**Hand-over after the visit to the data-centre fitters**

They wire racks and UPS units. They want a twist-lock plug, 30 A 250 V, two poles and earth, that their electricians fit to the cord on site. With other accounts we expect 200,000 a year. Factory cost must stay under 3 US dollars.

**Socket: NEMA L6-30.** These sizes are nominal; get the standard's gauges before tooling.
- Blades 1.8 mm thick on a 25.4 mm circle. Looking at the plug's face, the line blades sit 104 and 217 degrees anticlockwise from earth.
- Line blades stand out 19.8 mm, earth 23.8 mm.
- Necks 5.8 mm wide; locking shoulders 9.3 mm from the face; line heads 9.8 and 7.8 mm wide; 3.4 mm detent holes at 15.9 mm.
- Earth has a flange turned inward, to 9.55 mm from the axis.
- The user pushes it in and turns it about 12 degrees clockwise.

**Cord:** round, 6.4 to 17.5 mm, stranded copper, 16 to 10 AWG.

**On site**
- Ordinary screwdrivers only. Each wire connection must bear 2.26 N m.
- The electrician wants to see that the strands are in, and to have nothing loose to drop.
- Nobody may reach live parts while it is plugged in.

**Loads**
- 133 N pull on the cord, none of it reaching the wire connections.
- 89 N pull or push on any blade.
- 3 N m twist against the socket's stops.

**Room:** 80 mm out from the socket's face. Neighbours are close, so it must stay inside an 85 mm circle on any cord. At most 120 g without cord.

**Surroundings:** 30 A all day with at most 30 K rise, -20 to 60 °C, dusty indoor air, no water. Insulation round live metal to V-0, tested at 2,000 V.

**Our shop:** die casting, thermoset and thermoplastic moulding, presses, screw machines, rubber moulding, plating, riveting, welding, assembly cells and a toolroom. Fasteners, springs, cable and contacts come from catalogue suppliers.

---

Heights along the plug are taken from its face. "Inward" means toward the plug's axis.

## What the brief comes to

**1. Loads.** The twist gives 3,000 / 12.7 / 3 = 79 N on each blade. A screw of 4.83 mm at 2.26 N m pulls with about 2.26 / (0.2 × 0.00483) = 2,340 N, taking a friction factor of 0.2. That clamp force is by far the largest load, so the terminals shape the inside.

**2. Length.** Face to wire entries takes 26.5 mm, the room to bend the wires 24.3, the floor 2.2 and the cord clamp 19.5. That makes 72.5 mm of the 80 allowed.

## From wire to socket in one strip

**3. Blade and terminal are one piece of C260 brass, 1.8 mm thick.** A separate terminal riveted to each blade would add at least one piece and a heated joint per pole. The neck carries 30 / (5.8 × 1.8) = 2.9 A/mm². Under the twist it bends over 10.3 mm: 79 × 10.3 / (1.8 × 5.8² / 6) = 81 MPa, or 242 if one blade takes it all, against about 360 at yield for half-hard C260. The drawing must name that temper. Above the face the socket fixes the shape. I add coined lead-ins, 0.3 mm deep and 1.5 long.

**4. The wire lies straight beside the screw.** Wrapped round a 4.83 mm screw, 10 AWG (3 mm over its strands) needs a head of 10.8 mm, and a No. 10 head has 9.4. So a tapped plate draws the wire against the blade's flat tail, in a lane that is 4 mm wide and opens to 4 mm.

**5. The plate rocks.** Pressed to 85% of the lane, 10 AWG (5.26 mm²) stands 1.55 mm high and doubled 16 AWG 0.77. Two dimples, 0.6 mm high, support the plate on the screw's other side. At 0.8 mm they would stand 0.03 above the doubled 16 AWG and take the plate's force from it, and a loose live wire heats up. Even pressed solid, at 2 × 1.31 / 4 = 0.65 mm, that wire stands above 0.6. On 10 AWG the plate tilts by 0.95 mm over 9 mm, or 6 degrees. The screw's seat therefore slopes by 6 degrees on the wire's side, so that screw and plate tilt together. The lever arms are then 4.6 mm to the dimples' outer edges and 4.4 to the wire, so the wire gets about half the force, roughly 1,200 N.

## Holding three blades in plastic

**6. The blades are pressed into a moulded nylon body from behind.** Moulding round them would mean loading three inserts in every cycle, which works against the cost aim. Each tail is 14.8 mm wide, against 10.2 where the blade fills its face slot. Its shoulders stop on the closed ends of two grooves. An 89 N pull gives 89 / (4 × 1.8) = 12 MPa there. Crush ribs take up the play.

**7. A clear polycarbonate cover closes the pockets.** The electrician sees the strands through it. It lies 0.1 mm behind the tails and rests on three ledges of the shell, so it backs the blades against a push. Its funnels narrow to 3.8 mm and end inside the open lanes, so strands meet no edge. Five staked studs hold it and tie the pocket walls together against the driver's torque.

## A plug that cannot be opened while live

**8. Two screws enter from the face.** The socket hides them in use. Screws from the cord end could be undone on a live plug. The body's posts stand on bosses in the shell, and 9 mm of thread holds there. Each screw has a 2.1 mm waist in a 2.3 mm hole of the body, so its 2.9 mm thread stays behind when undone. The terminal screws' heads are trapped behind a lip with a 6.6 mm driver window.

**9. The shell is nylon with walls of about 2.2 mm.** In die-cast zinc of the same thickness the barrel alone would weigh π × 48.8 × 2.2 × 48.5 mm³ × 6.6 g/cm³ = 108 g, nearly the whole allowance. Thirty shallow flutes give grip. A key in the mouth passes the twist to the body: 3,000 / 22.3 = 135 N on 6.7 mm², or 20 MPa.

## One clamp for cords from 6.4 to 17.5 mm

**10. Two loose jaws close on the cord from both sides of the shell's two ears.** With one fixed jaw, the thinnest cord would lie 5.5 mm off centre and drag the seal open. A gland would have to close by 11 mm or need loose inserts. The saddles shut to 4 mm and open to 17.6.

**11. Tongues guide the jaws.** They are 16.4 mm long for 13.6 of travel, so they stay in the ears' channels even if one jaw takes all of it. The screws then still have 7.5 mm of thread. They are 25 mm long, which keeps the clamp within 37.5 mm of the axis at worst. Pull passes from jacket to jaws, ears and shell, past the terminals.

**12. A rubber seal buttons into the cord hole from outside,** so that an entering cord presses it home. Its skin has a 5.5 mm hole and tear rings of 8, 11 and 14 mm. The worst stretch is 8 / 5.5, or 45%.

## Making 200,000 a year

- **Shell, V-0 nylon:** injection moulded. The flutes widen toward the cord end, where the cavity draws off; two side cores form the ears' holes and channels.
- **Front body, V-0 nylon:** straight-pull mould, with pockets open to the rear. The gate sits in a sunk pocket on the skirt, so its stub clears the shell.
- **Cover, V-0 polycarbonate:** moulded in a polished cavity, funnels along the pull.
- **Jaws, V-0 nylon:** moulded along the screws' direction and cored; both share one basic shape.
- **Blades:** progressive die; curved, embossed and coined, then trimmed to outline, pierced and tumbled.
- **Clamp plates, C260 brass:** pierced, tapped, blanked and tumbled.
- **Seal, EPDM:** pressed; its lip strips from the mould.
- **Bought:** three brass No. 10-32 × 5/16 screws, one green; two waisted ST2.9 × 30 and two ST3.9 × 25 thread-forming steel screws. All have slot and cross heads.

## Putting it together

1. Run each terminal screw through its blade into a plate; green goes to earth.
2. Press the three sets into the body from behind.
3. Lay on the cover and heat-stake it.
4. Button the seal into the shell.
5. Slide in the jaws and drive the clamp screws.
6. Key the front into the shell and drive the two face screws.
7. Gauge the blades and test the insulation.

## Check against the brief

| Target | Verdict |
|---|---|
| Socket fit | Nominal sizes met, earth leads by 4 mm; to be tested with the standard's gauges |
| Cord 6.4 to 17.5 mm | Met: 4 to 17.6 |
| Wire 16 to 10 AWG | 10 and 12 fit singly; 14 and 16 must be folded double. Hold to be tested |
| 2.26 N m per connection | Not shown. With the screw's pull taken at its axis, the plate bends at its tapped hole with 1,200 × 4.4 / (7.2 × 3² / 6) = 490 MPa, and even hard C260 yields at about 435. Before release the plate needs a fuller sum, a thicker section or stronger alloy if that agrees, and then the test |
| Ordinary screwdrivers | Met: slot and cross heads, reached at the terminals through 6.6 mm windows |
| Strands visible | Met: through the clear cover, before the front goes into the shell |
| Nothing loose | Met for the terminal and face screws. Missed at the cord clamp: its screws and jaws come off if they are backed right out. Before release the clamp screws must be stopped from leaving the jaw that they thread into, so that they hold both jaws, which must still open to 17.6 mm. To be worked out: a stop at each screw's tip that fits inside the jaw's 7.9 mm stem, runs through the 13.6 mm of travel and leaves enough thread |
| No access when live | Met: the face screws are hidden, and even with clamp and seal off, the cover's openings of 6.4 mm at most stop a finger |
| 133 N on cord | Bypasses the terminals; grip on the jacket to be tested |
| 89 N on a blade | Pull: 12 MPa at the shoulders, against some 40 for moist nylon at 23 °C; pull when hot and push through the cover to be tested |
| 3 N m twist | Blade 81 MPa of 360, key 20 of 40; the key when hot and the nylon at the slots' ends to be tested |
| 80 mm from socket | Met: 72.5 |
| 85 mm circle | Met: 75 with one jaw fully out |
| 120 g | Met: 101 |
| 30 K rise | To be tested |
| -20 to 60 °C, dust | To be tested |
| V-0 | Specified for nylon and polycarbonate; the grades' data must show it at 0.7 mm, the thinnest wall at the pockets' corners and round the face screws' heads |
| 2,000 V | To be tested |
| 200,000 a year | Processes suit it; mould cavities and assembly time to be worked out |
| Under 3 dollars | Not costed; to be done before tooling. One-piece blades, pressed assembly and screws that form their own threads serve it |

**Trade-offs, and a hazard still open**
- The funnels cannot always stop the thinner insulation of 14 and 16 AWG, so strip length matters. Insulation under a plate makes a hot joint, so the instructions packed with each plug, not drawn yet, must carry a full-size strip gauge: 19 mm for single wires, 38 for those folded double. From the pocket's closed end it is 17.2 mm to the plate's rear edge and 24 to the funnel's mouth. A wire pushed home thus keeps its insulation 1.8 mm clear of the plate and its bare copper inside the funnel. Wiring trials must confirm both lengths before release.
- Across the detent hole of the narrow line blade, the section drops to about 7.7 mm². That is 3.9 A/mm² if the socket's contact takes all the current beyond the hole.
- The screws in nylon need a lower torque than the terminals, and the instructions must say so.
- A torn seal cannot go back to a thinner cord.

The model does not yet have anything that stops the clamp screws from leaving their jaw.

design.py (build123d, millimetres) builds the pieces and their assembly, and ends with product, the parts list, where each made piece names the folder of its shop programs. Its other words: bodies: what moves as one, the first standing still; joins: how the copies of a body hold; joints: a tree, each at 0 in the pose drawn; after: joints that move first; holds_by: the pair that keeps a setting, or hand, or load; stops: copies that meet at the end of a range; couples: gears, screws, belts and cables; order: each copy with the way it comes from, and how far; show: about six seconds of the product at work; stands: false if it is held, hung or bolted down; mounted: what a wall, door or bench holds; set: formed after fitting; comes_out: pulls right out; carries: the load of its use; yearly: how many are made in a year; spec: the ratings, loads, sizes and flows of such a product; tools: tool points with their payload.

FILE: design.py
"""Rewireable locking plug, NEMA L6-30P, 30 A 250 V. It is drawn blades up, with the jaws of its cord clamp along x."""
from math import asin, copysign, degrees, radians, sqrt, tan

from build123d import *


DRAFT, CORE_DRAFT = 0.5, 0.6
SLOPE = tan(radians(DRAFT))
UP = (Align.CENTER, Align.CENTER, Align.MIN)
DOWN = (Align.CENTER, Align.CENTER, Align.MAX)
OUTWARD = (Align.MIN, Align.CENTER)

# Blades. Heights count from the face; +y is the way that the plug locks.
# They mate with a NEMA WD 6 L6-30R socket; circle, angles and heights are nominal, not held to that standard's gauges
FACE_Z = 72.5
BLADE_R, BLADE_T = 12.7, 1.8
BLADE_IN, BLADE_OUT = BLADE_R - BLADE_T / 2, BLADE_R + BLADE_T / 2
POLES = {"G": 9, "X": 113, "Y": 226}  # degrees round the face
LINE_H, EARTH_H, SHOULDER_H = 19.8, 23.8, 9.3  # earth makes first, by 4
NECK_W, HEAD_W = 5.8, 9.8
COIN, COIN_L = 0.3, 1.5  # lead-in, coined on both faces of each tip and of a line blade's locking edge
LINE_TAPER, EARTH_TAPER = 17, 15  # heights at which a head starts to narrow toward its neck
DETENT_D, DETENT_Y, DETENT_H = 3.4, 0.3, 15.9  # takes the dimple of the socket's contact
FLANGE_Y, FLANGE_X, FLANGE_BEND = 4.9, 8.2, 1.5  # the earth blade's key
FLANGE_ANGLE = degrees(asin((FLANGE_Y - FLANGE_BEND) / (BLADE_IN - FLANGE_BEND)))  # where it leaves the blade circle
STRIP_ARC, FLANGE_START = 50, 2  # the forming die's reach
PLUG_W, PLUG_Z = 10.2, -1

# Back-wire terminals, tightened to 2.26 N m, for 10 and 12 AWG, and for 14 and 16 AWG folded double
TAIL_X, TAIL_W, TAIL_TOP, TAIL_HOLE = 12.5, 14.8, -6.5, 5.2
TERMINAL_Y, TERMINAL_Z, WIRE_GAP = 0.6, -13.7, 4  # beside the screw the wire has a lane 4 wide, which opens to 4
HEEL_Y, HEEL_H, HEEL_D, HEEL_STEP = 4.5, 0.6, (5, 1.4), 8.4  # the plate's fulcrum, lower than any wire: pressed, doubled 16 AWG stands 0.77 high and 10 AWG 1.55
ROCKER_D, ROCKER_ANGLE = 10, 6  # the head's seat slopes on the wire's side, so that screw and plate rock as one over a thick wire
PLATE_W, PLATE_H, PLATE_T = 11.2, 12, 3
PLATE_X = TAIL_X - WIRE_GAP - PLATE_T  # the wall on which an opened plate stops
TERMINAL_D, TERMINAL_PITCH, TERMINAL_L, TERMINAL_HEAD = 4.83, 0.794, 7.9, (9.4, 3.3)  # No. 10-32 UNF x 5/16 in

# Front body
BODY_R, FACE_EDGE, SLOT_W = 23.1, 0.9, 2.3
SPARE_R, SPARE_SLOTS = 16.5, (POLES["G"] - 25, POLES["G"] + 29, POLES["X"] - 20)
PANEL_R, PANEL_SIZE, PANEL_DEPTH = 18.2, (5.6, 11.5), 0.15  # the sunk field beside the earth blade
BORE_D, SCREW_R, SCREW_ANGLES = 6.2, 19.2, (82, 283)
KEY_ANGLE, KEY_W, KEY_RIB, KEY_R, KEY_TOP = 323, 6.8, 2, 21.6, -1.5
FACE_T, SKIRT_H, BODY_WALL, SPARE_DEPTH, BORE_DEPTH = 2.5, 6.5, 1.7, 1.5, 4
GATE_R, GATE_POCKET_W, GATE_POCKET_H = BODY_R - 0.6, 5, 2  # the gate is sunk, so that its vestige of 0.5 at most clears the shell's mouth
POCKET_H, WINDOW_W, LIP_GAP, HUB_D, PLAY = 21, 6.6, 2.8, 15, 0.2
GROOVE_DEPTH, CRUSH_W, GRIP = 0.9, 0.4, 0.08  # a blade is pressed into its slot, and each edge of its tail between three crush ribs
POST_D, POST_H = 6.6, 25  # the posts pass through the cover: over 6 of air and creepage from live metal to their screws

# Terminal cover and assembly screws
COVER_R, COVER_T = 21, 2.5
STUD_AT, STUD_D, STUD_PROUD, STUD_HEAD = (15.6, 9.2), 3, 4.5, 5  # heat-staked; they tie the pockets' walls against the driver's torque
ENTRY_AT = (TAIL_X - WIRE_GAP / 2, -PLATE_W / 2 - PLAY + WIRE_GAP / 2)  # on the side where tightening draws the wire in
ENTRY_D, FUNNEL_D, FUNNEL_H = WIRE_GAP - PLAY, 6.4, 3  # a funnel ends inside the open lane, and stops the insulation
ASSEMBLY_D, ASSEMBLY_PITCH, ASSEMBLY_L, ASSEMBLY_HEAD = 2.9, 1.1, 30, (5.6, 2.2)  # ST2.9 x 30, captive
WAIST_D, WAIST_L, WEB_HOLE, WEB_T = 2.1, 19, 2.3, 2  # the thread is driven once through a web of the body, and then stays behind it
SEAT_Z, BOSS_Z = FACE_Z - POCKET_H - COVER_T, FACE_Z - POST_H

# Shell
BEAD_R, BARREL_R, MOUTH_R, END_R, DOME_ARC = 25.65, 25.5, 23.35, 23.5, 62
RIM_Z, BEAD_Z, DOME_Z, END_Z = 70.2, 68.7, 33, 19.5
FLUTES, FLUTE_STEP = 15, 10.6  # on each side; degrees
FLUTE_DEPTH, FLUTE_TOP, FLUTE_W = 0.7, 68.2, (1.2, 2.1)
NOTCH_X, NOTCH_Y, NOTCH_H = 14, 6, 2.2
EAR_T, EAR_Z, EAR_KNEE, EAR_TIP_R = 10.4, 2, 9, 24.2
WALL, EAR_IN, EAR_HOLE, EAR_POCKET, EAR_POCKET_X = 2.2, 11.2, 8.1, (9, 6), 17.4
BOSS_D, PILOT_DEPTH, CORE_D = 6.6, 12, 3.6
LEDGE_R, LEDGE_ANGLES = 16, (POLES["G"] + 9, POLES["X"], POLES["Y"])  # one behind each blade
CORD_HOLE, SEAL_R, SEAL_LIP, SEAL_T, SEAL_SQUEEZE = 21.2, 14, 1.2, 1, 0.2
SKIN_T, SKIN_HOLE, TEAR_D, TEAR_T = 0.8, 5.5, (8, 11, 14), 0.3  # the seal's skin is torn out at the largest ring that is smaller than the cord
DOME_R = BARREL_R - (FLUTE_TOP - DOME_Z) * SLOPE
FLOOR_Z = END_Z + WALL

# Cord clamp, for round flexible cord of 6.4 to 17.5
CLAMP_Z, CLAMP_X = 10.5, 18.7
JAW_L, JAW_TOP, JAW_FOOT, JAW_END = 50, 8, 9, 1.6
PAD_T, BAR_H, BAR_T = 3.2, 12.1, 7.8
CHEEK_R, CHEEK_TAPER, RECESS_D, RECESS_DEPTH = 26, 3.8, 10.2, 4.2
CORD_MIN, CORD_MAX, SADDLE_R, SADDLE_W, RIB_T, RIB_STEP = 4, 17.6, 9, 16, 2, 4.7
TONGUE_X, TONGUE_T, TONGUE_H, TONGUE_L = 11.35, 2.9, 4.8, 16.4  # longer than a jaw's travel, so it never leaves the ears
STEM_D, SLEEVE_D, SLEEVE_TOP = 7.9, 6.6, 11.5
CLAMP_D, CLAMP_PITCH, CLAMP_L, CLAMP_HEAD = 3.9, 1.3, 25, (7.5, 2.8)


def turned(angles, z=0):
    return [Location((0, 0, z), (0, 0, angle)) for angle in angles]


def screw_places(z):
    return [place * Pos(SCREW_R, 0) for place in turned(SCREW_ANGLES, z)]


def stud_places(z):
    """Both sides of each pocket, but for the one that a screw's post backs."""
    return [place * Pos(STUD_AT[0], TERMINAL_Y + side * STUD_AT[1]) for pole, place in zip(POLES, turned(POLES.values(), z))
            for side in (1, -1) if (pole, side) != ("X", -1)]


def mirrored(half):
    """A closed outline from its half on +y."""
    return [*half, *((x, -y) for x, y in reversed(half))]


def ears():
    """The barrel's two plain lands run on between the jaws."""
    knee = (BARREL_R - (FLUTE_TOP - EAR_KNEE) * SLOPE, EAR_KNEE)
    with BuildPart() as pair:
        with BuildSketch(Plane.XZ):
            with BuildLine():
                Polyline((EAR_TIP_R, EAR_Z), (0, EAR_Z), (0, DOME_Z), (DOME_R, DOME_Z), knee)
                TangentArc(knee, (EAR_TIP_R, EAR_Z), tangent=(-SLOPE, -1))
            make_face()
        revolve()
        with BuildSketch(Plane.XY.offset(DOME_Z)):
            Rectangle(2 * (EAR_IN - (DOME_Z - END_Z) * SLOPE), 2 * EAR_T)
        extrude(amount=-DOME_Z, taper=-DRAFT, mode=Mode.SUBTRACT)
        with BuildSketch(Plane.YZ.rotated((90, 0, 0))):
            Polygon(mirrored([(DOME_Z, EAR_T / 2 + 0.15), (END_Z, EAR_T / 2), (0, EAR_T / 2)]), align=None)
        extrude(amount=BEAD_R, both=True, mode=Mode.INTERSECT)
        with BuildSketch(Plane.XZ), Locations((0, CLAMP_Z)):  # a channel in each ear guides the jaws' tongues
            Rectangle(2 * TONGUE_X + TONGUE_T + PLAY, 2 * TONGUE_H + PLAY / 2)
        extrude(amount=EAR_T, both=True, taper=-DRAFT, mode=Mode.SUBTRACT)
    return pair.part


def flute():
    """One groove of the grip: it widens toward the cord end and runs out on the dome."""
    with BuildPart() as groove:
        with BuildSketch(Plane((BARREL_R - FLUTE_DEPTH, 0, FLUTE_TOP), x_dir=(SLOPE, 0, 1), z_dir=(1, 0, -SLOPE))):
            Polygon(mirrored([(0, FLUTE_W[0] / 2), (FLOOR_Z - FLUTE_TOP, FLUTE_W[1] / 2)]), align=None)
        extrude(amount=1, taper=-20)
    return groove.part


def make_shell():
    room_r = MOUTH_R - (RIM_Z - DOME_Z) * tan(radians(CORE_DRAFT))
    step_z, key_z = FLOOR_Z + NOTCH_H, FACE_Z + KEY_TOP - 0.4
    with BuildPart() as shell:
        with BuildSketch(Plane.XZ):
            with BuildLine():
                Polyline((END_R, END_Z), (0, END_Z), (0, RIM_Z), (BEAD_R, RIM_Z), (BEAD_R, BEAD_Z), (BARREL_R, FLUTE_TOP), (DOME_R, DOME_Z))
                RadiusArc((DOME_R, DOME_Z), (END_R, END_Z), DOME_ARC)
            make_face()
            fillet(vertices().group_by(Axis.Y)[0].sort_by(Axis.X)[-1], 0.8)
        revolve()
        with BuildSketch(Plane.XY.offset(END_Z)):  # notches over the ends of the jaws
            with GridLocations(2 * NOTCH_X + 30, 2 * NOTCH_Y + 30, 2, 2):
                Rectangle(30, 30)
        extrude(amount=NOTCH_H, taper=45, mode=Mode.SUBTRACT)
        add(ears())
        with BuildSketch(Plane.XZ):  # room for the wires
            Polygon((0, step_z), (END_R - 1.3, step_z), (room_r, DOME_Z), (MOUTH_R, RIM_Z), (0, RIM_Z), align=None)
        revolve(mode=Mode.SUBTRACT)
        fillet(edges().group_by(Axis.Z)[-1], 1)
        with Locations(turned(side + (k - FLUTES // 2) * FLUTE_STEP for side in (90, 270) for k in range(FLUTES))):
            add(flute(), mode=Mode.SUBTRACT)
        with BuildSketch(Plane.XY.offset(step_z)):  # the floor drops between the notches
            Circle(END_R - 1.6)
            Rectangle(2 * NOTCH_X, 2 * END_R, mode=Mode.INTERSECT)
        extrude(amount=-NOTCH_H, taper=15, mode=Mode.SUBTRACT)
        for z, way in ((step_z, -1), (EAR_Z, 1)):  # the ears are cored from both ends
            with BuildSketch(Plane.XY.offset(z)), GridLocations(2 * EAR_POCKET_X, 0, 2, 1):
                RectangleRounded(*EAR_POCKET, 1)
            extrude(amount=CLAMP_Z - way * (EAR_HOLE / 2 + WALL) - z, taper=1, mode=Mode.SUBTRACT)
        with BuildPart():  # the key: two ribs and a web; screw bosses and ledges for the cover
            with BuildSketch(Plane.XY.offset(BOSS_Z)), Locations(screw_places(0)):
                Circle(BOSS_D / 2)
                Rectangle(MOUTH_R - SCREW_R + 0.5, 3, align=OUTWARD)
            extrude(amount=FLOOR_Z - BOSS_Z, taper=-DRAFT)
            with BuildSketch(Plane.XY.offset(SEAT_Z)), Locations(turned(LEDGE_ANGLES)), Locations((LEDGE_R, 0)):
                Rectangle(MOUTH_R - LEDGE_R + 0.5, 1.2, align=OUTWARD)
            extrude(amount=FLOOR_Z - SEAT_Z, taper=-DRAFT)
            with BuildSketch(Plane.XY.offset(key_z)), Locations(Rot(0, 0, KEY_ANGLE) * Pos(KEY_R, 0)):
                with GridLocations(0, KEY_W - KEY_RIB, 1, 2):
                    Rectangle(MOUTH_R - KEY_R + 0.2, KEY_RIB, align=OUTWARD)
                with Locations((0.6, 0)):
                    Rectangle(MOUTH_R - KEY_R - 0.5, KEY_W - KEY_RIB, align=OUTWARD)
            extrude(amount=FLOOR_Z - key_z, taper=-DRAFT)
            with Locations((0, 0, FLOOR_Z)):
                Cone(END_R, MOUTH_R + 1, key_z - FLOOR_Z, align=UP, mode=Mode.INTERSECT)
        with Locations(screw_places(BOSS_Z)):
            Cone(0.37 * ASSEMBLY_D, 0.41 * ASSEMBLY_D, PILOT_DEPTH, align=DOWN, mode=Mode.SUBTRACT)
        with Locations(screw_places(END_Z)):  # bosses cored from the cord end
            Cone(CORE_D / 2 + 0.2, CORE_D / 2, BOSS_Z - PILOT_DEPTH - 1.5 - END_Z, align=UP, mode=Mode.SUBTRACT)
        with BuildSketch(Plane.XY.offset(END_Z)):  # cord hole, with a recess for the seal's flange
            Circle(SEAL_R + PLAY)
            Rectangle(2 * EAR_IN, 2 * END_R, mode=Mode.INTERSECT)
        extrude(amount=SEAL_T, mode=Mode.SUBTRACT)
        with Locations((0, 0, END_Z)):
            Cylinder(CORD_HOLE / 2, WALL, align=UP, mode=Mode.SUBTRACT)
        with Locations(Plane.XZ * Pos(0, CLAMP_Z)), GridLocations(2 * CLAMP_X, 0, 2, 1):
            for side in (0, 180):
                Cone(EAR_HOLE / 2, EAR_HOLE / 2 + 0.05, EAR_T / 2, rotation=(side, 0, 0), align=UP, mode=Mode.SUBTRACT)
    return shell.part


def body_disc():
    with BuildPart() as disc:
        Cone(BODY_R, BODY_R - 0.1, SKIRT_H, align=DOWN)
        fillet(edges().group_by(Axis.Z)[-1], FACE_EDGE)
    return disc.part


def terminal_pocket():
    """From the axis outward: clamp plate and wire, the heel's way in, screw head, and a lip with the driver's window"""
    heel_x, lip_x = TAIL_X - HEEL_H - PLAY, TAIL_X + BLADE_T + LIP_GAP
    tail_in, tail_out, window_x = TAIL_X + PLAY, TAIL_X + BLADE_T + PLAY, lip_x + BODY_WALL + 0.3
    plate_y, plug_y, ledge_y = PLATE_W / 2 + PLAY, PLUG_W / 2 + PLAY, TERMINAL_Y + TAIL_W / 2 - GROOVE_DEPTH
    head_y = TERMINAL_HEAD[0] / 2 + PLAY
    with BuildPart() as pocket:
        with BuildSketch(Plane.XY.offset(-FACE_T)):
            Polygon((PLATE_X, -plate_y), (tail_in, -plate_y), (tail_in, -plug_y), (tail_out, -plug_y), (tail_out, 0), (tail_in, 0),
                    (tail_in, ledge_y), (TAIL_X, ledge_y), (heel_x, plate_y + 2 * PLAY), (PLATE_X, plate_y), align=None)  # room for the plate to rock
            with Locations((0, TERMINAL_Y)):
                Polygon(mirrored([(window_x, WINDOW_W / 2), (lip_x, WINDOW_W / 2), (lip_x, head_y), (TAIL_X, head_y)]), align=None)
        extrude(amount=FACE_T - POCKET_H, taper=-DRAFT)
        seat = POCKET_H + TAIL_TOP
        ease = 2 * seat * SLOPE - GRIP  # the ribs bite at the grooves' closed ends, which take a pull on the blade
        with BuildSketch(Plane((TAIL_X + BLADE_T / 2, TERMINAL_Y, -POCKET_H))):
            Rectangle(BLADE_T + 3 * PLAY, TAIL_W + 3 * PLAY)
            Rectangle(CRUSH_W, 2 * TAIL_W, mode=Mode.SUBTRACT)
            with GridLocations(0, TAIL_W - GROOVE_DEPTH, 1, 2):
                Rectangle(2 * BLADE_T, CRUSH_W, mode=Mode.SUBTRACT)
            Rectangle(BLADE_T + ease, TAIL_W + ease)
        extrude(amount=seat, taper=DRAFT)
    with BuildPart() as walls:
        with BuildSketch(Plane.XY.offset(-FACE_T)), Locations((0, TERMINAL_Y)):
            Polygon(mirrored([(lip_x + BODY_WALL, head_y + 1), (tail_out + 1, TAIL_W / 2 + BODY_WALL), (heel_x, TAIL_W / 2 + BODY_WALL),
                              (PLATE_X + 1, plate_y + 2.2), (PLATE_X - BODY_WALL, plate_y + 1)]), align=None)
        extrude(amount=FACE_T - POCKET_H, taper=DRAFT)
    return walls.part, pocket.part


def blade_slot(width, length, depth):
    with BuildPart() as slot:
        with BuildSketch():
            add(strip_section(BLADE_R - width / 2, BLADE_R + width / 2))
            Rectangle(4 * BLADE_R, length, mode=Mode.INTERSECT)
        extrude(amount=-depth)
    return slot.part


def gate_pocket():
    """A flat at the skirt's edge, below the shell's rim"""
    with BuildPart() as pocket:
        with BuildSketch(Plane.XY.offset(-SKIRT_H)), Locations((GATE_R, 0)):
            Rectangle(GATE_POCKET_W, GATE_POCKET_W, align=OUTWARD)
        extrude(amount=GATE_POCKET_H, taper=3)
    return pocket.part


def make_front_body(staked=True):
    back, depth = Plane.XY.offset(-FACE_T), POCKET_H - FACE_T
    walls, pocket = terminal_pocket()
    slots = [blade_slot(SLOT_W, HEAD_W + 1, SPARE_DEPTH), blade_slot(BLADE_T - GRIP, PLUG_W + PLAY, FACE_T)]
    with BuildPart() as body:
        add(body_disc())
        with Locations(back):
            Cone(BODY_R - BODY_WALL, BODY_R - BODY_WALL - 0.1, SKIRT_H - FACE_T, align=DOWN, mode=Mode.SUBTRACT)
            chamfer(edges().filter_by_position(Axis.Z, -FACE_T, -FACE_T), 0.5)
            Cone(HUB_D / 2, HUB_D / 2 + 0.2, depth, align=DOWN)
        with Locations(screw_places(-FACE_T)):  # posts round the assembly screws
            Cone(BORE_D / 2 + 0.6, BORE_D / 2 + 0.7, SKIRT_H - FACE_T, align=DOWN)
            Cone(POST_D / 2 - 0.1, POST_D / 2 + 0.2, POST_H - FACE_T, align=DOWN)
        with Locations(stud_places(-FACE_T)):  # studs for the cover
            Cone(STUD_D / 2 + 0.2, STUD_D / 2 + 0.4, depth, align=DOWN)
        with Locations(stud_places(-POCKET_H)):
            stud = COVER_T + (0 if staked else STUD_PROUD)
            Cone(STUD_D / 2 - stud * SLOPE, STUD_D / 2, stud, align=DOWN)
        if staked:
            with Locations(stud_places(-POCKET_H - COVER_T)):
                Cylinder(STUD_HEAD / 2, STUD_PROUD * (STUD_D / STUD_HEAD) ** 2, align=DOWN)
        with Locations(turned(POLES.values())):
            add(walls)
            for room in (pocket, *slots):
                add(room, mode=Mode.SUBTRACT)
        with BuildSketch(back):  # the hub is cored between the pockets
            Circle(HUB_D / 2 - BODY_WALL)
            with Locations(turned(POLES.values())), Locations((PLATE_X - BODY_WALL, 0)):
                Rectangle(HUB_D, HUB_D, align=OUTWARD, mode=Mode.SUBTRACT)
        extrude(amount=-depth, taper=-DRAFT, mode=Mode.SUBTRACT)
        way = Plane.XY.rotated((0, 0, POLES["G"]))
        with BuildSketch(way):  # the earth flange's way through face and pocket; it passes inside the tail's groove
            with Locations((FLANGE_X - 0.35, FLANGE_Y + BLADE_T + 0.1)):
                Rectangle(TAIL_X - FLANGE_X + 0.45, BLADE_T + 0.9, align=(Align.MIN, Align.MAX))
        extrude(amount=-POCKET_H, taper=-DRAFT, mode=Mode.SUBTRACT)
        with BuildSketch():
            with Locations(way * Pos(FLANGE_X, -FLANGE_Y)):
                Rectangle(BLADE_R - FLANGE_X, BLADE_T, align=(Align.MIN, Align.MAX))
            with Locations(turned(SPARE_SLOTS)), Locations((BLADE_R, 0)):
                RectangleRounded(SPARE_R - BLADE_R, SLOT_W, 0.9, align=OUTWARD)
        extrude(amount=-SPARE_DEPTH, mode=Mode.SUBTRACT)
        with BuildSketch(way), Locations((PANEL_R, 0)):
            Rectangle(*PANEL_SIZE)
        extrude(amount=-PANEL_DEPTH, mode=Mode.SUBTRACT)
        with Locations(screw_places(0)):
            Cone(BORE_D / 2 - 0.05, BORE_D / 2, BORE_DEPTH, align=DOWN, mode=Mode.SUBTRACT)
            Hole(WEB_HOLE / 2)
        with Locations(screw_places(-BORE_DEPTH - WEB_T)):  # room for the thread behind the web
            Cone(ASSEMBLY_D / 2 + 0.35, ASSEMBLY_D / 2 + 0.15, POST_H - BORE_DEPTH - WEB_T, align=DOWN, mode=Mode.SUBTRACT)
        with BuildSketch(Plane.XY.offset(KEY_TOP).rotated((0, 0, KEY_ANGLE))):  # keyway: it takes the locking torque from the shell
            with Locations((KEY_R - 0.6, 0)):
                Rectangle(3, KEY_W + 2 * PLAY, align=OUTWARD)
        extrude(amount=-SKIRT_H, taper=-1, mode=Mode.SUBTRACT)
        add(gate_pocket(), mode=Mode.SUBTRACT)
    return body.part


def make_cover():
    """Clear plate behind the pockets: it keeps the blades on their seats and leads the wires in"""
    with BuildPart() as cover:
        Cone(COVER_R - 0.05, COVER_R, COVER_T, align=DOWN)
        with Locations(turned(POLES.values())), Locations(ENTRY_AT):
            Cone(FUNNEL_D / 2 + 0.9, FUNNEL_D / 2 + 1, COVER_T + FUNNEL_H, align=DOWN)
            Cone(FUNNEL_D / 2, ENTRY_D / 2, COVER_T + FUNNEL_H, align=DOWN, mode=Mode.SUBTRACT)
        with Locations(screw_places(0)):
            Hole(POST_D / 2 + 0.1)
        with Locations(stud_places(0)):
            Hole(STUD_D / 2 + 0.125)
    return cover.part

def strip_section(inner=BLADE_IN, outer=BLADE_OUT, flanged=False):
    """A band between two radii of the blade circle; on the earth blade it turns inward into the flange."""
    hub = BLADE_IN - FLANGE_BEND
    end = FLANGE_ANGLE if flanged else STRIP_ARC
    centre = Vector(hub, 0).rotate(Axis.Z, end)
    with BuildSketch() as section:
        with BuildLine():
            ends = []
            for r in (inner, outer):
                first = last = ThreePointArc(*(Vector(r, 0).rotate(Axis.Z, angle) for angle in (-STRIP_ARC, 0, end)))
                if flanged:
                    turn = CenterArc(centre, r - hub, end, 90 - end)
                    last = Line(turn @ 1, (FLANGE_X, (turn @ 1).Y))
                ends.append((first @ 0, last @ 1))
            for a, b in zip(*ends):
                Line(a, b)
        make_face()
    return section.sketch

def blade_outline(pole):
    """Seen from outside, as (y, z): tail, plug, neck, and a head whose square shoulder locks behind the socket's wall."""
    neck, plug, toe, tip = NECK_W / 2, PLUG_W / 2, HEAD_W / 2, FLANGE_Y - FLANGE_BEND + 0.4
    head = {"X": [(toe, SHOULDER_H), (toe, LINE_H), (-toe, LINE_H), (-toe, LINE_TAPER), (-neck, SHOULDER_H)],
            "Y": [(toe, SHOULDER_H), (toe, LINE_H), (-neck, LINE_H)],
            "G": [(FLANGE_Y + 3, SHOULDER_H), (FLANGE_Y + 3, LINE_H), (tip, LINE_H), (tip, EARTH_H), (-toe, EARTH_H), (-toe, EARTH_TAPER), (-neck, SHOULDER_H)]}
    left, right = ([(side * neck, PLUG_Z), (side * plug, PLUG_Z), (side * plug, TAIL_TOP),
                    *((TERMINAL_Y + side * TAIL_W / 2, z) for z in (TAIL_TOP, PLAY / 2 - POCKET_H))] for side in (-1, 1))
    return [*left, *reversed(right), (neck, SHOULDER_H), *head[pole]]


def formed_strip(pole):
    """Curved down to the back of the face and flat at the tail, embossed and coined, before it is trimmed to its outline."""
    tip, top = EARTH_H if pole == "G" else LINE_H, EARTH_H + 3
    with BuildPart() as strip:
        with BuildSketch(Plane.XY.offset(-FACE_T)):
            add(strip_section())
        with BuildSketch(Plane.XY.offset(TAIL_TOP)), Locations((TAIL_X, 0)):
            Rectangle(BLADE_T, TAIL_W + 6, align=OUTWARD)
        loft()
        with Locations((TAIL_X + BLADE_T / 2, 0, TAIL_TOP)):
            Box(BLADE_T, TAIL_W + 6, POCKET_H, align=DOWN)
        for low, high, flanged in ((-FACE_T, FLANGE_START, False), (FLANGE_START, top, pole == "G")):
            with BuildSketch(Plane.XY.offset(low)):
                add(strip_section(flanged=flanged))
            extrude(amount=high - low)
        for x, less, mode in ((TAIL_X, 0, Mode.ADD), (TAIL_X + BLADE_T, 0.1, Mode.SUBTRACT)):  # the heel's two dimples and their pits
            with Locations(Location((x, HEEL_Y, TERMINAL_Z), (0, -90, 0))), GridLocations(HEEL_STEP, 0, 2, 1):
                Cone(HEEL_D[0] / 2 - less, HEEL_D[1] / 2 - less, HEEL_H, align=UP, mode=mode)
        with Locations(Location((TAIL_X + BLADE_T, TERMINAL_Y, TERMINAL_Z), (0, 0, -ROCKER_ANGLE))):  # the coined half of the head's seat
            Cylinder(ROCKER_D / 2, BLADE_T, rotation=(0, 90, 0), align=UP, mode=Mode.SUBTRACT)
        for r, inward in ((BLADE_IN, COIN), (BLADE_OUT, -COIN)):
            ramp = [(r - inward, -2 * COIN_L), (r + inward, 0), (r + inward, 0.3), (r - inward, 0.3)]  # radius, and distance past the edge
            with BuildSketch(Plane.XZ.rotated((0, 0, -STRIP_ARC))):
                Polygon([(radius, tip + past) for radius, past in ramp], align=None)
            revolve(revolution_arc=STRIP_ARC + (FLANGE_ANGLE - 1 if pole == "G" else STRIP_ARC), mode=Mode.SUBTRACT)
            if pole != "G":
                with BuildSketch(Plane.XY.offset(FLANGE_START)):
                    Polygon([(sqrt(radius ** 2 - (HEAD_W / 2 + past) ** 2), HEAD_W / 2 + past) for radius, past in ramp], align=None)
                extrude(amount=tip, dir=(0, 0, 1), mode=Mode.SUBTRACT)
    return strip.part


def make_blade(pole):
    with BuildPart() as blade:
        add(formed_strip(pole))
        with BuildSketch(Plane.YZ):
            Polygon(blade_outline(pole), align=None)
            fillet(vertices().group_by(Axis.Y)[-1] + vertices().group_by(Axis.Y)[0], 1)
            fillet(vertices().filter_by(lambda v: abs(v.Y - SHOULDER_H) < 0.01 and v.X > 0), 0.4)
        extrude(amount=2 * BLADE_R, mode=Mode.INTERSECT)
        for y, z, d in ((DETENT_Y, DETENT_H, DETENT_D), (TERMINAL_Y, TERMINAL_Z, TAIL_HOLE)):
            with Locations(Location((2 * BLADE_R, y, z), (0, 90, 0))):
                Hole(d / 2)
    return blade.part


def make_blade_x():
    return make_blade("X")


def make_blade_y():
    return make_blade("Y")


def make_earth_blade():
    return make_blade("G")


def make_clamp_plate():
    """A flat nut, tapped off its middle, which draws the strands against the tail"""
    with BuildPart() as plate:
        with BuildSketch(), Locations((0, TERMINAL_Y)):
            RectangleRounded(PLATE_H, PLATE_W, PLATE_T / 2)
        extrude(amount=PLATE_T)
        Hole(TERMINAL_D / 2)
    return plate.part


def tongue_places(hand):
    """One above the middle of its channel and one below, so that those of the two jaws pass each other."""
    return [(side * TONGUE_X, side * hand * TONGUE_H / 2) for side in (1, -1)]


def jaw():
    """The blank of both jaws: z = 0 lies on the ears, y runs toward the blades."""
    end = JAW_L / 2 - JAW_END
    with BuildSketch() as outline:
        with BuildLine():
            Line((end, JAW_TOP), (-end, JAW_TOP))
            ThreePointArc((-end, JAW_TOP), (-JAW_L / 2, 0), (-end, -JAW_FOOT))
            ThreePointArc((-end, -JAW_FOOT), (0, -CLAMP_Z), (end, -JAW_FOOT))
            ThreePointArc((end, -JAW_FOOT), (JAW_L / 2, 0), (end, JAW_TOP))
        make_face()
        fillet(vertices(), 0.8)
    with BuildPart() as blank:
        with BuildSketch():
            add(outline.sketch)
            Rectangle(JAW_L + 2, BAR_H, mode=Mode.INTERSECT)
            fillet(vertices(), 0.6)
        extrude(amount=BAR_T, taper=1)
        fillet(edges().group_by(Axis.Z)[-1], 0.3)
        extrude(outline.sketch, PAD_T, taper=1)
        with BuildPart():  # cheek round the cord
            with Locations(Plane.XZ * Pos(0, BAR_T - 0.6 - CHEEK_R, BAR_H / 2 - 0.6)):
                Cone(CHEEK_R, CHEEK_R - CHEEK_TAPER, CLAMP_Z - BAR_H / 2 + 1, align=UP)
            extrude(outline.sketch, BAR_T, taper=1, mode=Mode.INTERSECT)
        with BuildSketch():  # three ribs bite the jacket
            with GridLocations(0, RIB_STEP, 1, 3):
                Rectangle(SADDLE_W, RIB_T)
        extrude(amount=0.3 - EAR_T / 2, taper=2)
        with Locations((0, 0, (CORD_MIN - EAR_T) / 2 - SADDLE_R)):
            Cylinder(SADDLE_R, 2 * JAW_TOP, rotation=(90, 0, 0), mode=Mode.SUBTRACT)
        with BuildSketch():  # cored between the ribs, up to the tongues
            with Locations([(-side * 0.5, side * RIB_STEP / 2) for side in (1, -1)]):
                Rectangle(2 * TONGUE_X - TONGUE_T + 1 - PLAY, RIB_STEP - RIB_T)
        extrude(amount=BAR_T - WALL, taper=1, mode=Mode.SUBTRACT)
        with BuildSketch(), Locations([(x + copysign(TONGUE_T / 2 + 0.8, x), y) for x, y in tongue_places(1)]):  # and behind them
            Rectangle(1.4, TONGUE_H - PLAY)
        extrude(amount=WALL, taper=1, mode=Mode.SUBTRACT)
        with BuildSketch(), Locations((0, -1.5 * RIB_STEP)):
            Rectangle(SADDLE_W, RIB_STEP - RIB_T)
        extrude(amount=PAD_T, taper=10, mode=Mode.SUBTRACT)
        with BuildSketch(), Locations(tongue_places(1)):  # the tongues of the two jaws slide on each other in the ears' channels
            Rectangle(TONGUE_T, TONGUE_H - PLAY / 2)
        extrude(amount=-TONGUE_L, taper=DRAFT)
        chamfer(faces().filter_by(Plane.XY).group_by(Axis.Z)[0].edges(), 0.5)
        with BuildSketch(), Locations(tongue_places(-1)):  # pockets for the other jaw's tongues
            Rectangle(TONGUE_T + PLAY, TONGUE_H + PLAY / 2)
        extrude(amount=TONGUE_L - EAR_T + PLAY, taper=DRAFT, mode=Mode.SUBTRACT)
        with Locations((0, 0, BAR_T)), GridLocations(2 * CLAMP_X, 0, 2, 1):
            Cone(RECESS_D / 2 - 0.4, RECESS_D / 2, RECESS_DEPTH, align=DOWN, mode=Mode.SUBTRACT)
        fillet(edges().filter_by(GeomType.CIRCLE).filter_by(lambda e: e.is_closed).group_by(Axis.Z)[-1], 0.4)
    return blank.part


def make_front_jaw():
    with BuildPart() as front:
        add(jaw())
        with GridLocations(2 * CLAMP_X, 0, 2, 1):
            Hole(CLAMP_D / 2 + 0.2)
    return front.part


def make_rear_jaw():
    floor = BAR_T - RECESS_DEPTH
    with BuildPart() as rear:
        add(jaw())
        with GridLocations(2 * CLAMP_X, 0, 2, 1):  # bosses slide in the ears and take the screws' threads
            Cone(STEM_D / 2 - 0.1, STEM_D / 2, EAR_T - 0.3, align=DOWN)
            chamfer(edges(Select.LAST).group_by(Axis.Z)[0], 1)
            Cone(0.42 * CLAMP_D, 0.39 * CLAMP_D, EAR_T, align=DOWN, mode=Mode.SUBTRACT)
            Cone(0.39 * CLAMP_D, 0.42 * CLAMP_D, EAR_T, align=UP, mode=Mode.SUBTRACT)
        with Locations((0, 0, floor)), GridLocations(2 * CLAMP_X, 0, 2, 1):  # sleeves shroud the screws' tips
            Cone(SLEEVE_D / 2 + 0.1, SLEEVE_D / 2, SLEEVE_TOP - floor, align=UP)
            Cone(CLAMP_D / 2 + 0.15, CLAMP_D / 2 + 0.25, SLEEVE_TOP - floor, align=UP, mode=Mode.SUBTRACT)
    return rear.part


def make_cord_seal():
    """Buttons into the shell from outside, so that an entering cord presses it on its flange; against dust, not water"""
    neck, lip = CORD_HOLE / 2 + SEAL_SQUEEZE, CORD_HOLE / 2 + SEAL_LIP
    low, high, skin = SEAL_T + SEAL_SQUEEZE, WALL - SEAL_SQUEEZE, WALL + SEAL_T - SKIN_T
    with BuildPart() as seal:
        with BuildSketch(Plane.XZ):
            Polygon((neck - SEAL_T, 0), (SEAL_R, 0), (SEAL_R, low), (neck, low), (neck, high), (lip, high), (lip, skin + 0.2), (neck, skin + SKIN_T),
                    (SKIN_HOLE / 2, skin + SKIN_T), (SKIN_HOLE / 2, skin), (neck - SEAL_T, skin), align=None)
            with Locations([(d / 2, skin) for d in TEAR_D]):
                Polygon((-0.3, 0), (0.3, 0), (0, SKIN_T - TEAR_T), align=None, mode=Mode.SUBTRACT)
        revolve()
        Box(2 * EAR_IN - PLAY, 2 * END_R, 2 * WALL, align=UP, mode=Mode.INTERSECT)  # two flats pass between the ears
    return seal.part


def screw(d, length, head):
    """Pan head with slot and cross."""
    r, h = head[0] / 2, head[1]
    with BuildPart() as part:
        with BuildSketch(Plane.XZ):
            with BuildLine():
                Polyline((0, h), (0, -length), (d / 2 - 0.5, -length), (d / 2, 0.5 - length), (d / 2, 0), (r, 0), (r, 0.55 * h))
                TangentArc((0, h), (r, 0.55 * h), tangent=(1, 0))
            make_face()
        revolve()
        with Locations((0, 0, h)):
            Box(2 * r, 0.3 * r, 0.6 * h, align=DOWN, mode=Mode.SUBTRACT)
            Cone(0.1 * r, 0.42 * r, 0.85 * h, align=DOWN, mode=Mode.SUBTRACT)
        for plane in (Plane.XZ, Plane.YZ):
            with BuildSketch(plane):
                Polygon((-0.2 * r, 0.1 * h), (0.2 * r, 0.1 * h), (0.65 * r, h), (-0.65 * r, h), align=None)
            extrude(amount=0.12 * r, both=True, mode=Mode.SUBTRACT)
    return part.part


def make_clamp_screw():
    return screw(CLAMP_D, CLAMP_L, CLAMP_HEAD)


def make_terminal_screw():
    return screw(TERMINAL_D, TERMINAL_L, TERMINAL_HEAD)


def make_assembly_screw():
    with BuildPart() as captive:
        add(screw(ASSEMBLY_D, ASSEMBLY_L, ASSEMBLY_HEAD))
        with BuildSketch():
            Circle(ASSEMBLY_D)
            Circle(WAIST_D / 2, mode=Mode.SUBTRACT)
        extrude(amount=-WAIST_L, mode=Mode.SUBTRACT)
    return captive.part


pole_at = dict(zip(POLES, turned(POLES.values(), FACE_Z)))
terminal_at = {pole: at * Location((TAIL_X + BLADE_T, TERMINAL_Y, TERMINAL_Z), (0, 90, 0)) for pole, at in pole_at.items()}
front_jaw_at = Location((0, -EAR_T / 2, CLAMP_Z), (90, 0, 0))
rear_jaw_at = Rot(0, 0, 180) * front_jaw_at
clamp_screws_at = [front_jaw_at * Pos(x, 0, BAR_T - RECESS_DEPTH) for x in (-CLAMP_X, CLAMP_X)]
assembly_screws_at = screw_places(FACE_Z - BORE_DEPTH)

if __name__ == "__main__":
    plate, terminal_screw, clamp_screw, assembly_screw = make_clamp_plate(), make_terminal_screw(), make_clamp_screw(), make_assembly_screw()
    assembly = Compound(children=[
        Location() * make_shell(),  # Shell-1
        Pos(0, 0, END_Z) * make_cord_seal(),  # Cord seal-1
        Pos(0, 0, FACE_Z) * make_front_body(),  # Front body-1
        Pos(0, 0, FACE_Z - POCKET_H) * make_cover(),  # Terminal cover-1
        pole_at["G"] * make_earth_blade(),  # Earth blade-1
        pole_at["X"] * make_blade_x(),  # Blade X-1
        pole_at["Y"] * make_blade_y(),  # Blade Y-1
        *[at * Location((0, 0, -BLADE_T - HEEL_H), (180, 0, 0)) * plate for at in terminal_at.values()],  # Clamp plate
        terminal_at["G"] * terminal_screw,  # Earth screw-1
        *[terminal_at[pole] * terminal_screw for pole in "XY"],  # Terminal screw
        *[at * assembly_screw for at in assembly_screws_at],  # Assembly screw
        front_jaw_at * make_front_jaw(),  # Front jaw-1
        rear_jaw_at * make_rear_jaw(),  # Rear jaw-1
        *[at * clamp_screw for at in clamp_screws_at],  # Clamp screw
    ])


def thread(d, pitch, length, plain=0):
    return [{"male": True, "d": d, "pitch": pitch, "from": [0, 0, -plain], "to": [0, 0, -length]}]


terminals = {"G": ("Earth blade-1", "Clamp plate-1", "Earth screw-1"),
             "X": ("Blade X-1", "Clamp plate-2", "Terminal screw-1"),
             "Y": ("Blade Y-1", "Clamp plate-3", "Terminal screw-2")}
outward = {pole: at.z_axis.direction for pole, at in terminal_at.items()}
plate_travel = WIRE_GAP - HEEL_H
wire_open = 360 * plate_travel / TERMINAL_PITCH
jaw_travel = CORD_MAX - CORD_MIN
clamp_open = 360 * jaw_travel / CLAMP_PITCH
lock_force = round(3000 / len(POLES) / BLADE_R)  # on each blade, when a hand twists the plug against its socket's stops with 3 N m
front_out = WAIST_L - WEB_T
screws_out = 360 * front_out / ASSEMBLY_PITCH
undone, loosened = {"undo 1": screws_out, "undo 2": screws_out}, {"clamp 1": clamp_open, "clamp 2": clamp_open}
opened = {**undone, "open": front_out}
nylon, brass = {"material": "PA6 V0"}, {"material": "brass C260", "finish": "#d8935f brass"}
terminal_spec = {"material": "brass C260", "threads": thread(TERMINAL_D, TERMINAL_PITCH, TERMINAL_L)}

product = {
    "name": "Locking plug NEMA L6-30P, 30 A 250 V",
    "yearly": 200000,
    "pieces": {
        "Shell": {"folder": "shell", **nylon, "finish": "#5d6262 plastic"},
        "Front body": {"folder": "front_body", **nylon, "finish": "white plastic", "set": True},
        "Terminal cover": {"folder": "cover", "material": "PC V0", "finish": "clear"},
        "Front jaw": {"folder": "front_jaw", **nylon, "finish": "#535858 plastic"},
        "Rear jaw": {"folder": "rear_jaw", **nylon, "finish": "#535858 plastic"},
        "Cord seal": {"folder": "cord_seal", "material": "rubber EPDM", "finish": "black rubber"},
        "Earth blade": {"folder": "earth_blade", **brass},
        "Blade X": {"folder": "blade_x", **brass},
        "Blade Y": {"folder": "blade_y", **brass},
        "Clamp plate": {"folder": "clamp_plate", "material": "brass C260", "finish": "brass"},
        "Terminal screw": {"bought": "terminal screw No. 10-32 x 5/16, pan head, slot and cross, brass", "finish": "brass", **terminal_spec},
        "Earth screw": {"bought": "earth terminal screw No. 10-32 x 5/16, pan head, slot and cross, brass, green", **terminal_spec,
                        "finish": "green paint"},
        "Assembly screw": {"bought": "captive thread-forming screw ST2.9 x 30, waisted, pan head, slot and cross, nickel plated", "material": "steel",
                           "finish": "nickel", "threads": thread(ASSEMBLY_D, -ASSEMBLY_PITCH, ASSEMBLY_L, WAIST_L)},
        "Clamp screw": {"bought": "thread-forming screw ST3.9 x 25, pan head, slot and cross, nickel plated", "material": "steel", "finish": "nickel",
                        "threads": thread(CLAMP_D, -CLAMP_PITCH, CLAMP_L)},
    },
    "bodies": {
        "shell": ["Shell-1", "Cord seal-1"],
        "front": ["Front body-1", "Terminal cover-1", "Earth blade-1", "Blade X-1", "Blade Y-1"],
        **{f"plate {pole}": [copies[1]] for pole, copies in terminals.items()},
        **{f"screw {pole}": [copies[2]] for pole, copies in terminals.items()},
        **{f"assembly screw {k}": [f"Assembly screw-{k}"] for k in (1, 2)},
        **{f"clamp screw {k}": [f"Clamp screw-{k}"] for k in (1, 2)},
        "front jaw": ["Front jaw-1"], "rear jaw": ["Rear jaw-1"],
    },
    "joins": [["Terminal cover-1", "Front body-1", "stake"], ["Cord seal-1", "Shell-1", "snap"],
              *[[blade, "Front body-1", "press"] for blade, _, _ in terminals.values()]],
    "joints": [
        # The threads leave the shell after 9, and the screws then slide on their waists as far as the webs
        *[{"name": f"undo {k}", "type": "screw", "on": "shell", "moves": f"assembly screw {k}", "at": at.position, "axis": [0, 0, 1], "pitch": ASSEMBLY_PITCH,
           "range": [0, screws_out]} for k, at in enumerate(assembly_screws_at, 1)],
        {"name": "open", "type": "slide", "on": "shell", "moves": "front", "at": [0, 0, FACE_Z], "axis": [0, 0, 1], "range": [0, front_out],
         "comes_out": True, "holds_by": "hand", "after": undone},
        *[{"name": f"terminal {pole}", "type": "hinge", "on": "front", "moves": f"screw {pole}", "at": at.position, "axis": outward[pole], "range": [0, wire_open],
           "after": opened} for pole, at in terminal_at.items()],
        *[{"name": f"wire gap {pole}", "type": "slide", "on": "front", "moves": f"plate {pole}", "at": at.position, "axis": -outward[pole], "range": [0, plate_travel]}
          for pole, at in terminal_at.items()],
        # The jaws share one travel: either may take all of it, and a centred cord gives each half
        *[{"name": name, "type": "slide", "on": "shell", "moves": name, "at": at.position, "axis": at.z_axis.direction, "range": [0, jaw_travel], "after": loosened}
          for name, at in (("front jaw", front_jaw_at), ("rear jaw", rear_jaw_at))],
        *[{"name": f"clamp {k}", "type": "screw", "on": "rear jaw", "moves": f"clamp screw {k}", "at": at.position, "axis": [0, -1, 0], "pitch": CLAMP_PITCH,
           "range": [0, 360 * CLAMP_L / CLAMP_PITCH], "comes_out": True} for k, at in enumerate(clamp_screws_at, 1)],
    ],
    "couples": [{"follows": f"wire gap {pole}", "drive": f"terminal {pole}", "ratio": TERMINAL_PITCH / 360, "between": copies[1:]}
                for pole, copies in terminals.items()],
    "stops": [
        {"joint": "open", "at": 0, "between": ["Front body-1", "Shell-1"]},
        *[{"joint": f"undo {k}", "at": screws_out, "between": [f"Assembly screw-{k}", "Front body-1"]} for k in (1, 2)],
        {"joint": "front jaw", "at": 0, "between": ["Front jaw-1", "Shell-1"]},
        {"joint": "rear jaw", "at": 0, "between": ["Rear jaw-1", "Shell-1"]},
        *[{"joint": name, "at": jaw_travel, "between": ["Front jaw-1", "Clamp screw-1"]} for name in ("front jaw", "rear jaw")],
        *[{"joint": f"wire gap {pole}", "at": at, "between": [copies[1], other]}
          for pole, copies in terminals.items() for at, other in ((0, copies[0]), (plate_travel, "Front body-1"))],
    ],
    "order": [
        {"put": ["Shell-1"]},
        {"put": ["Cord seal-1"], "from": [0, 0, -1], "travel": 25},
        {"put": ["Rear jaw-1"], "from": [0, 1, 0], "travel": 40},
        {"put": ["Front jaw-1"], "from": [0, -1, 0], "travel": 40},
        {"put": ["Clamp screw-1", "Clamp screw-2"], "from": [0, -1, 0], "travel": 45},
        {"group": "front", "steps": [
            {"put": ["Front body-1"]},
            *[step for pole, (blade, plate, bolt) in terminals.items() for step in (
                {"group": f"terminal {pole}", "steps": [
                    {"put": [blade]}, {"put": [plate], "from": -outward[pole], "travel": 10}, {"put": [bolt], "from": outward[pole], "travel": 12}]},
                {"put": [f"@terminal {pole}"], "from": [0, 0, -1], "travel": 55})],
            {"put": ["Terminal cover-1"], "from": [0, 0, -1], "travel": 10}]},
        {"put": ["@front"], "from": [0, 0, 1], "travel": 30},
        {"put": ["Assembly screw-1", "Assembly screw-2"], "from": [0, 0, 1], "travel": 60},
    ],
    "show": [
        {"move": {**loosened, "front jaw": jaw_travel / 2, "rear jaw": jaw_travel / 2, **undone}, "seconds": 1.5},
        {"move": {"open": front_out}, "seconds": 0.7},
        {"move": {f"terminal {pole}": wire_open for pole in POLES}, "seconds": 0.7},
        {"move": {f"terminal {pole}": 0 for pole in POLES}, "seconds": 0.7},
        {"move": {"open": 0}, "seconds": 0.7},
        {"move": dict.fromkeys(undone, 0), "seconds": 0.8},
        {"move": dict.fromkeys([*loosened, "front jaw", "rear jaw"], 0), "seconds": 1.2},
    ],
    "carries": [{"on": ["Front jaw-1", "Rear jaw-1"], "newtons": 133}],
    "stands": False, "mounted": ["Earth blade-1", "Blade X-1", "Blade Y-1"],  # it hangs in its socket
    "spec": {
        "size": [2 * BEAD_R, 2 * BEAD_R, FACE_Z + EARTH_H], "volts": 250,
        "grams": 101,
        "mates": [["Front body-1", "NEMA L6-30P"]],
        "swap": {"pull": [0, 0, -1], "grip": "Shell-1", "tools": False},  # the whole plug is first twisted to free its blades from the socket
        "amps": {"Blade X-1": 30, "Blade Y-1": 30, "Earth blade-1": 30},  # earth is sized alike, but carries current only in a fault
        "loads": [*[{"on": blade, "newtons": 89, "way": [0, 0, way]} for blade, _, _ in terminals.values() for way in (-1, 1)],
                  *[{"on": terminals[pole][0], "newtons": lock_force, "way": -at.y_axis.direction, "at": (at * Pos(BLADE_R, 0, SHOULDER_H)).position}
                    for pole, at in pole_at.items()],
                  *[{"joint": f"terminal {pole}", "newton_metres": 2.26} for pole in POLES]],
    },
}
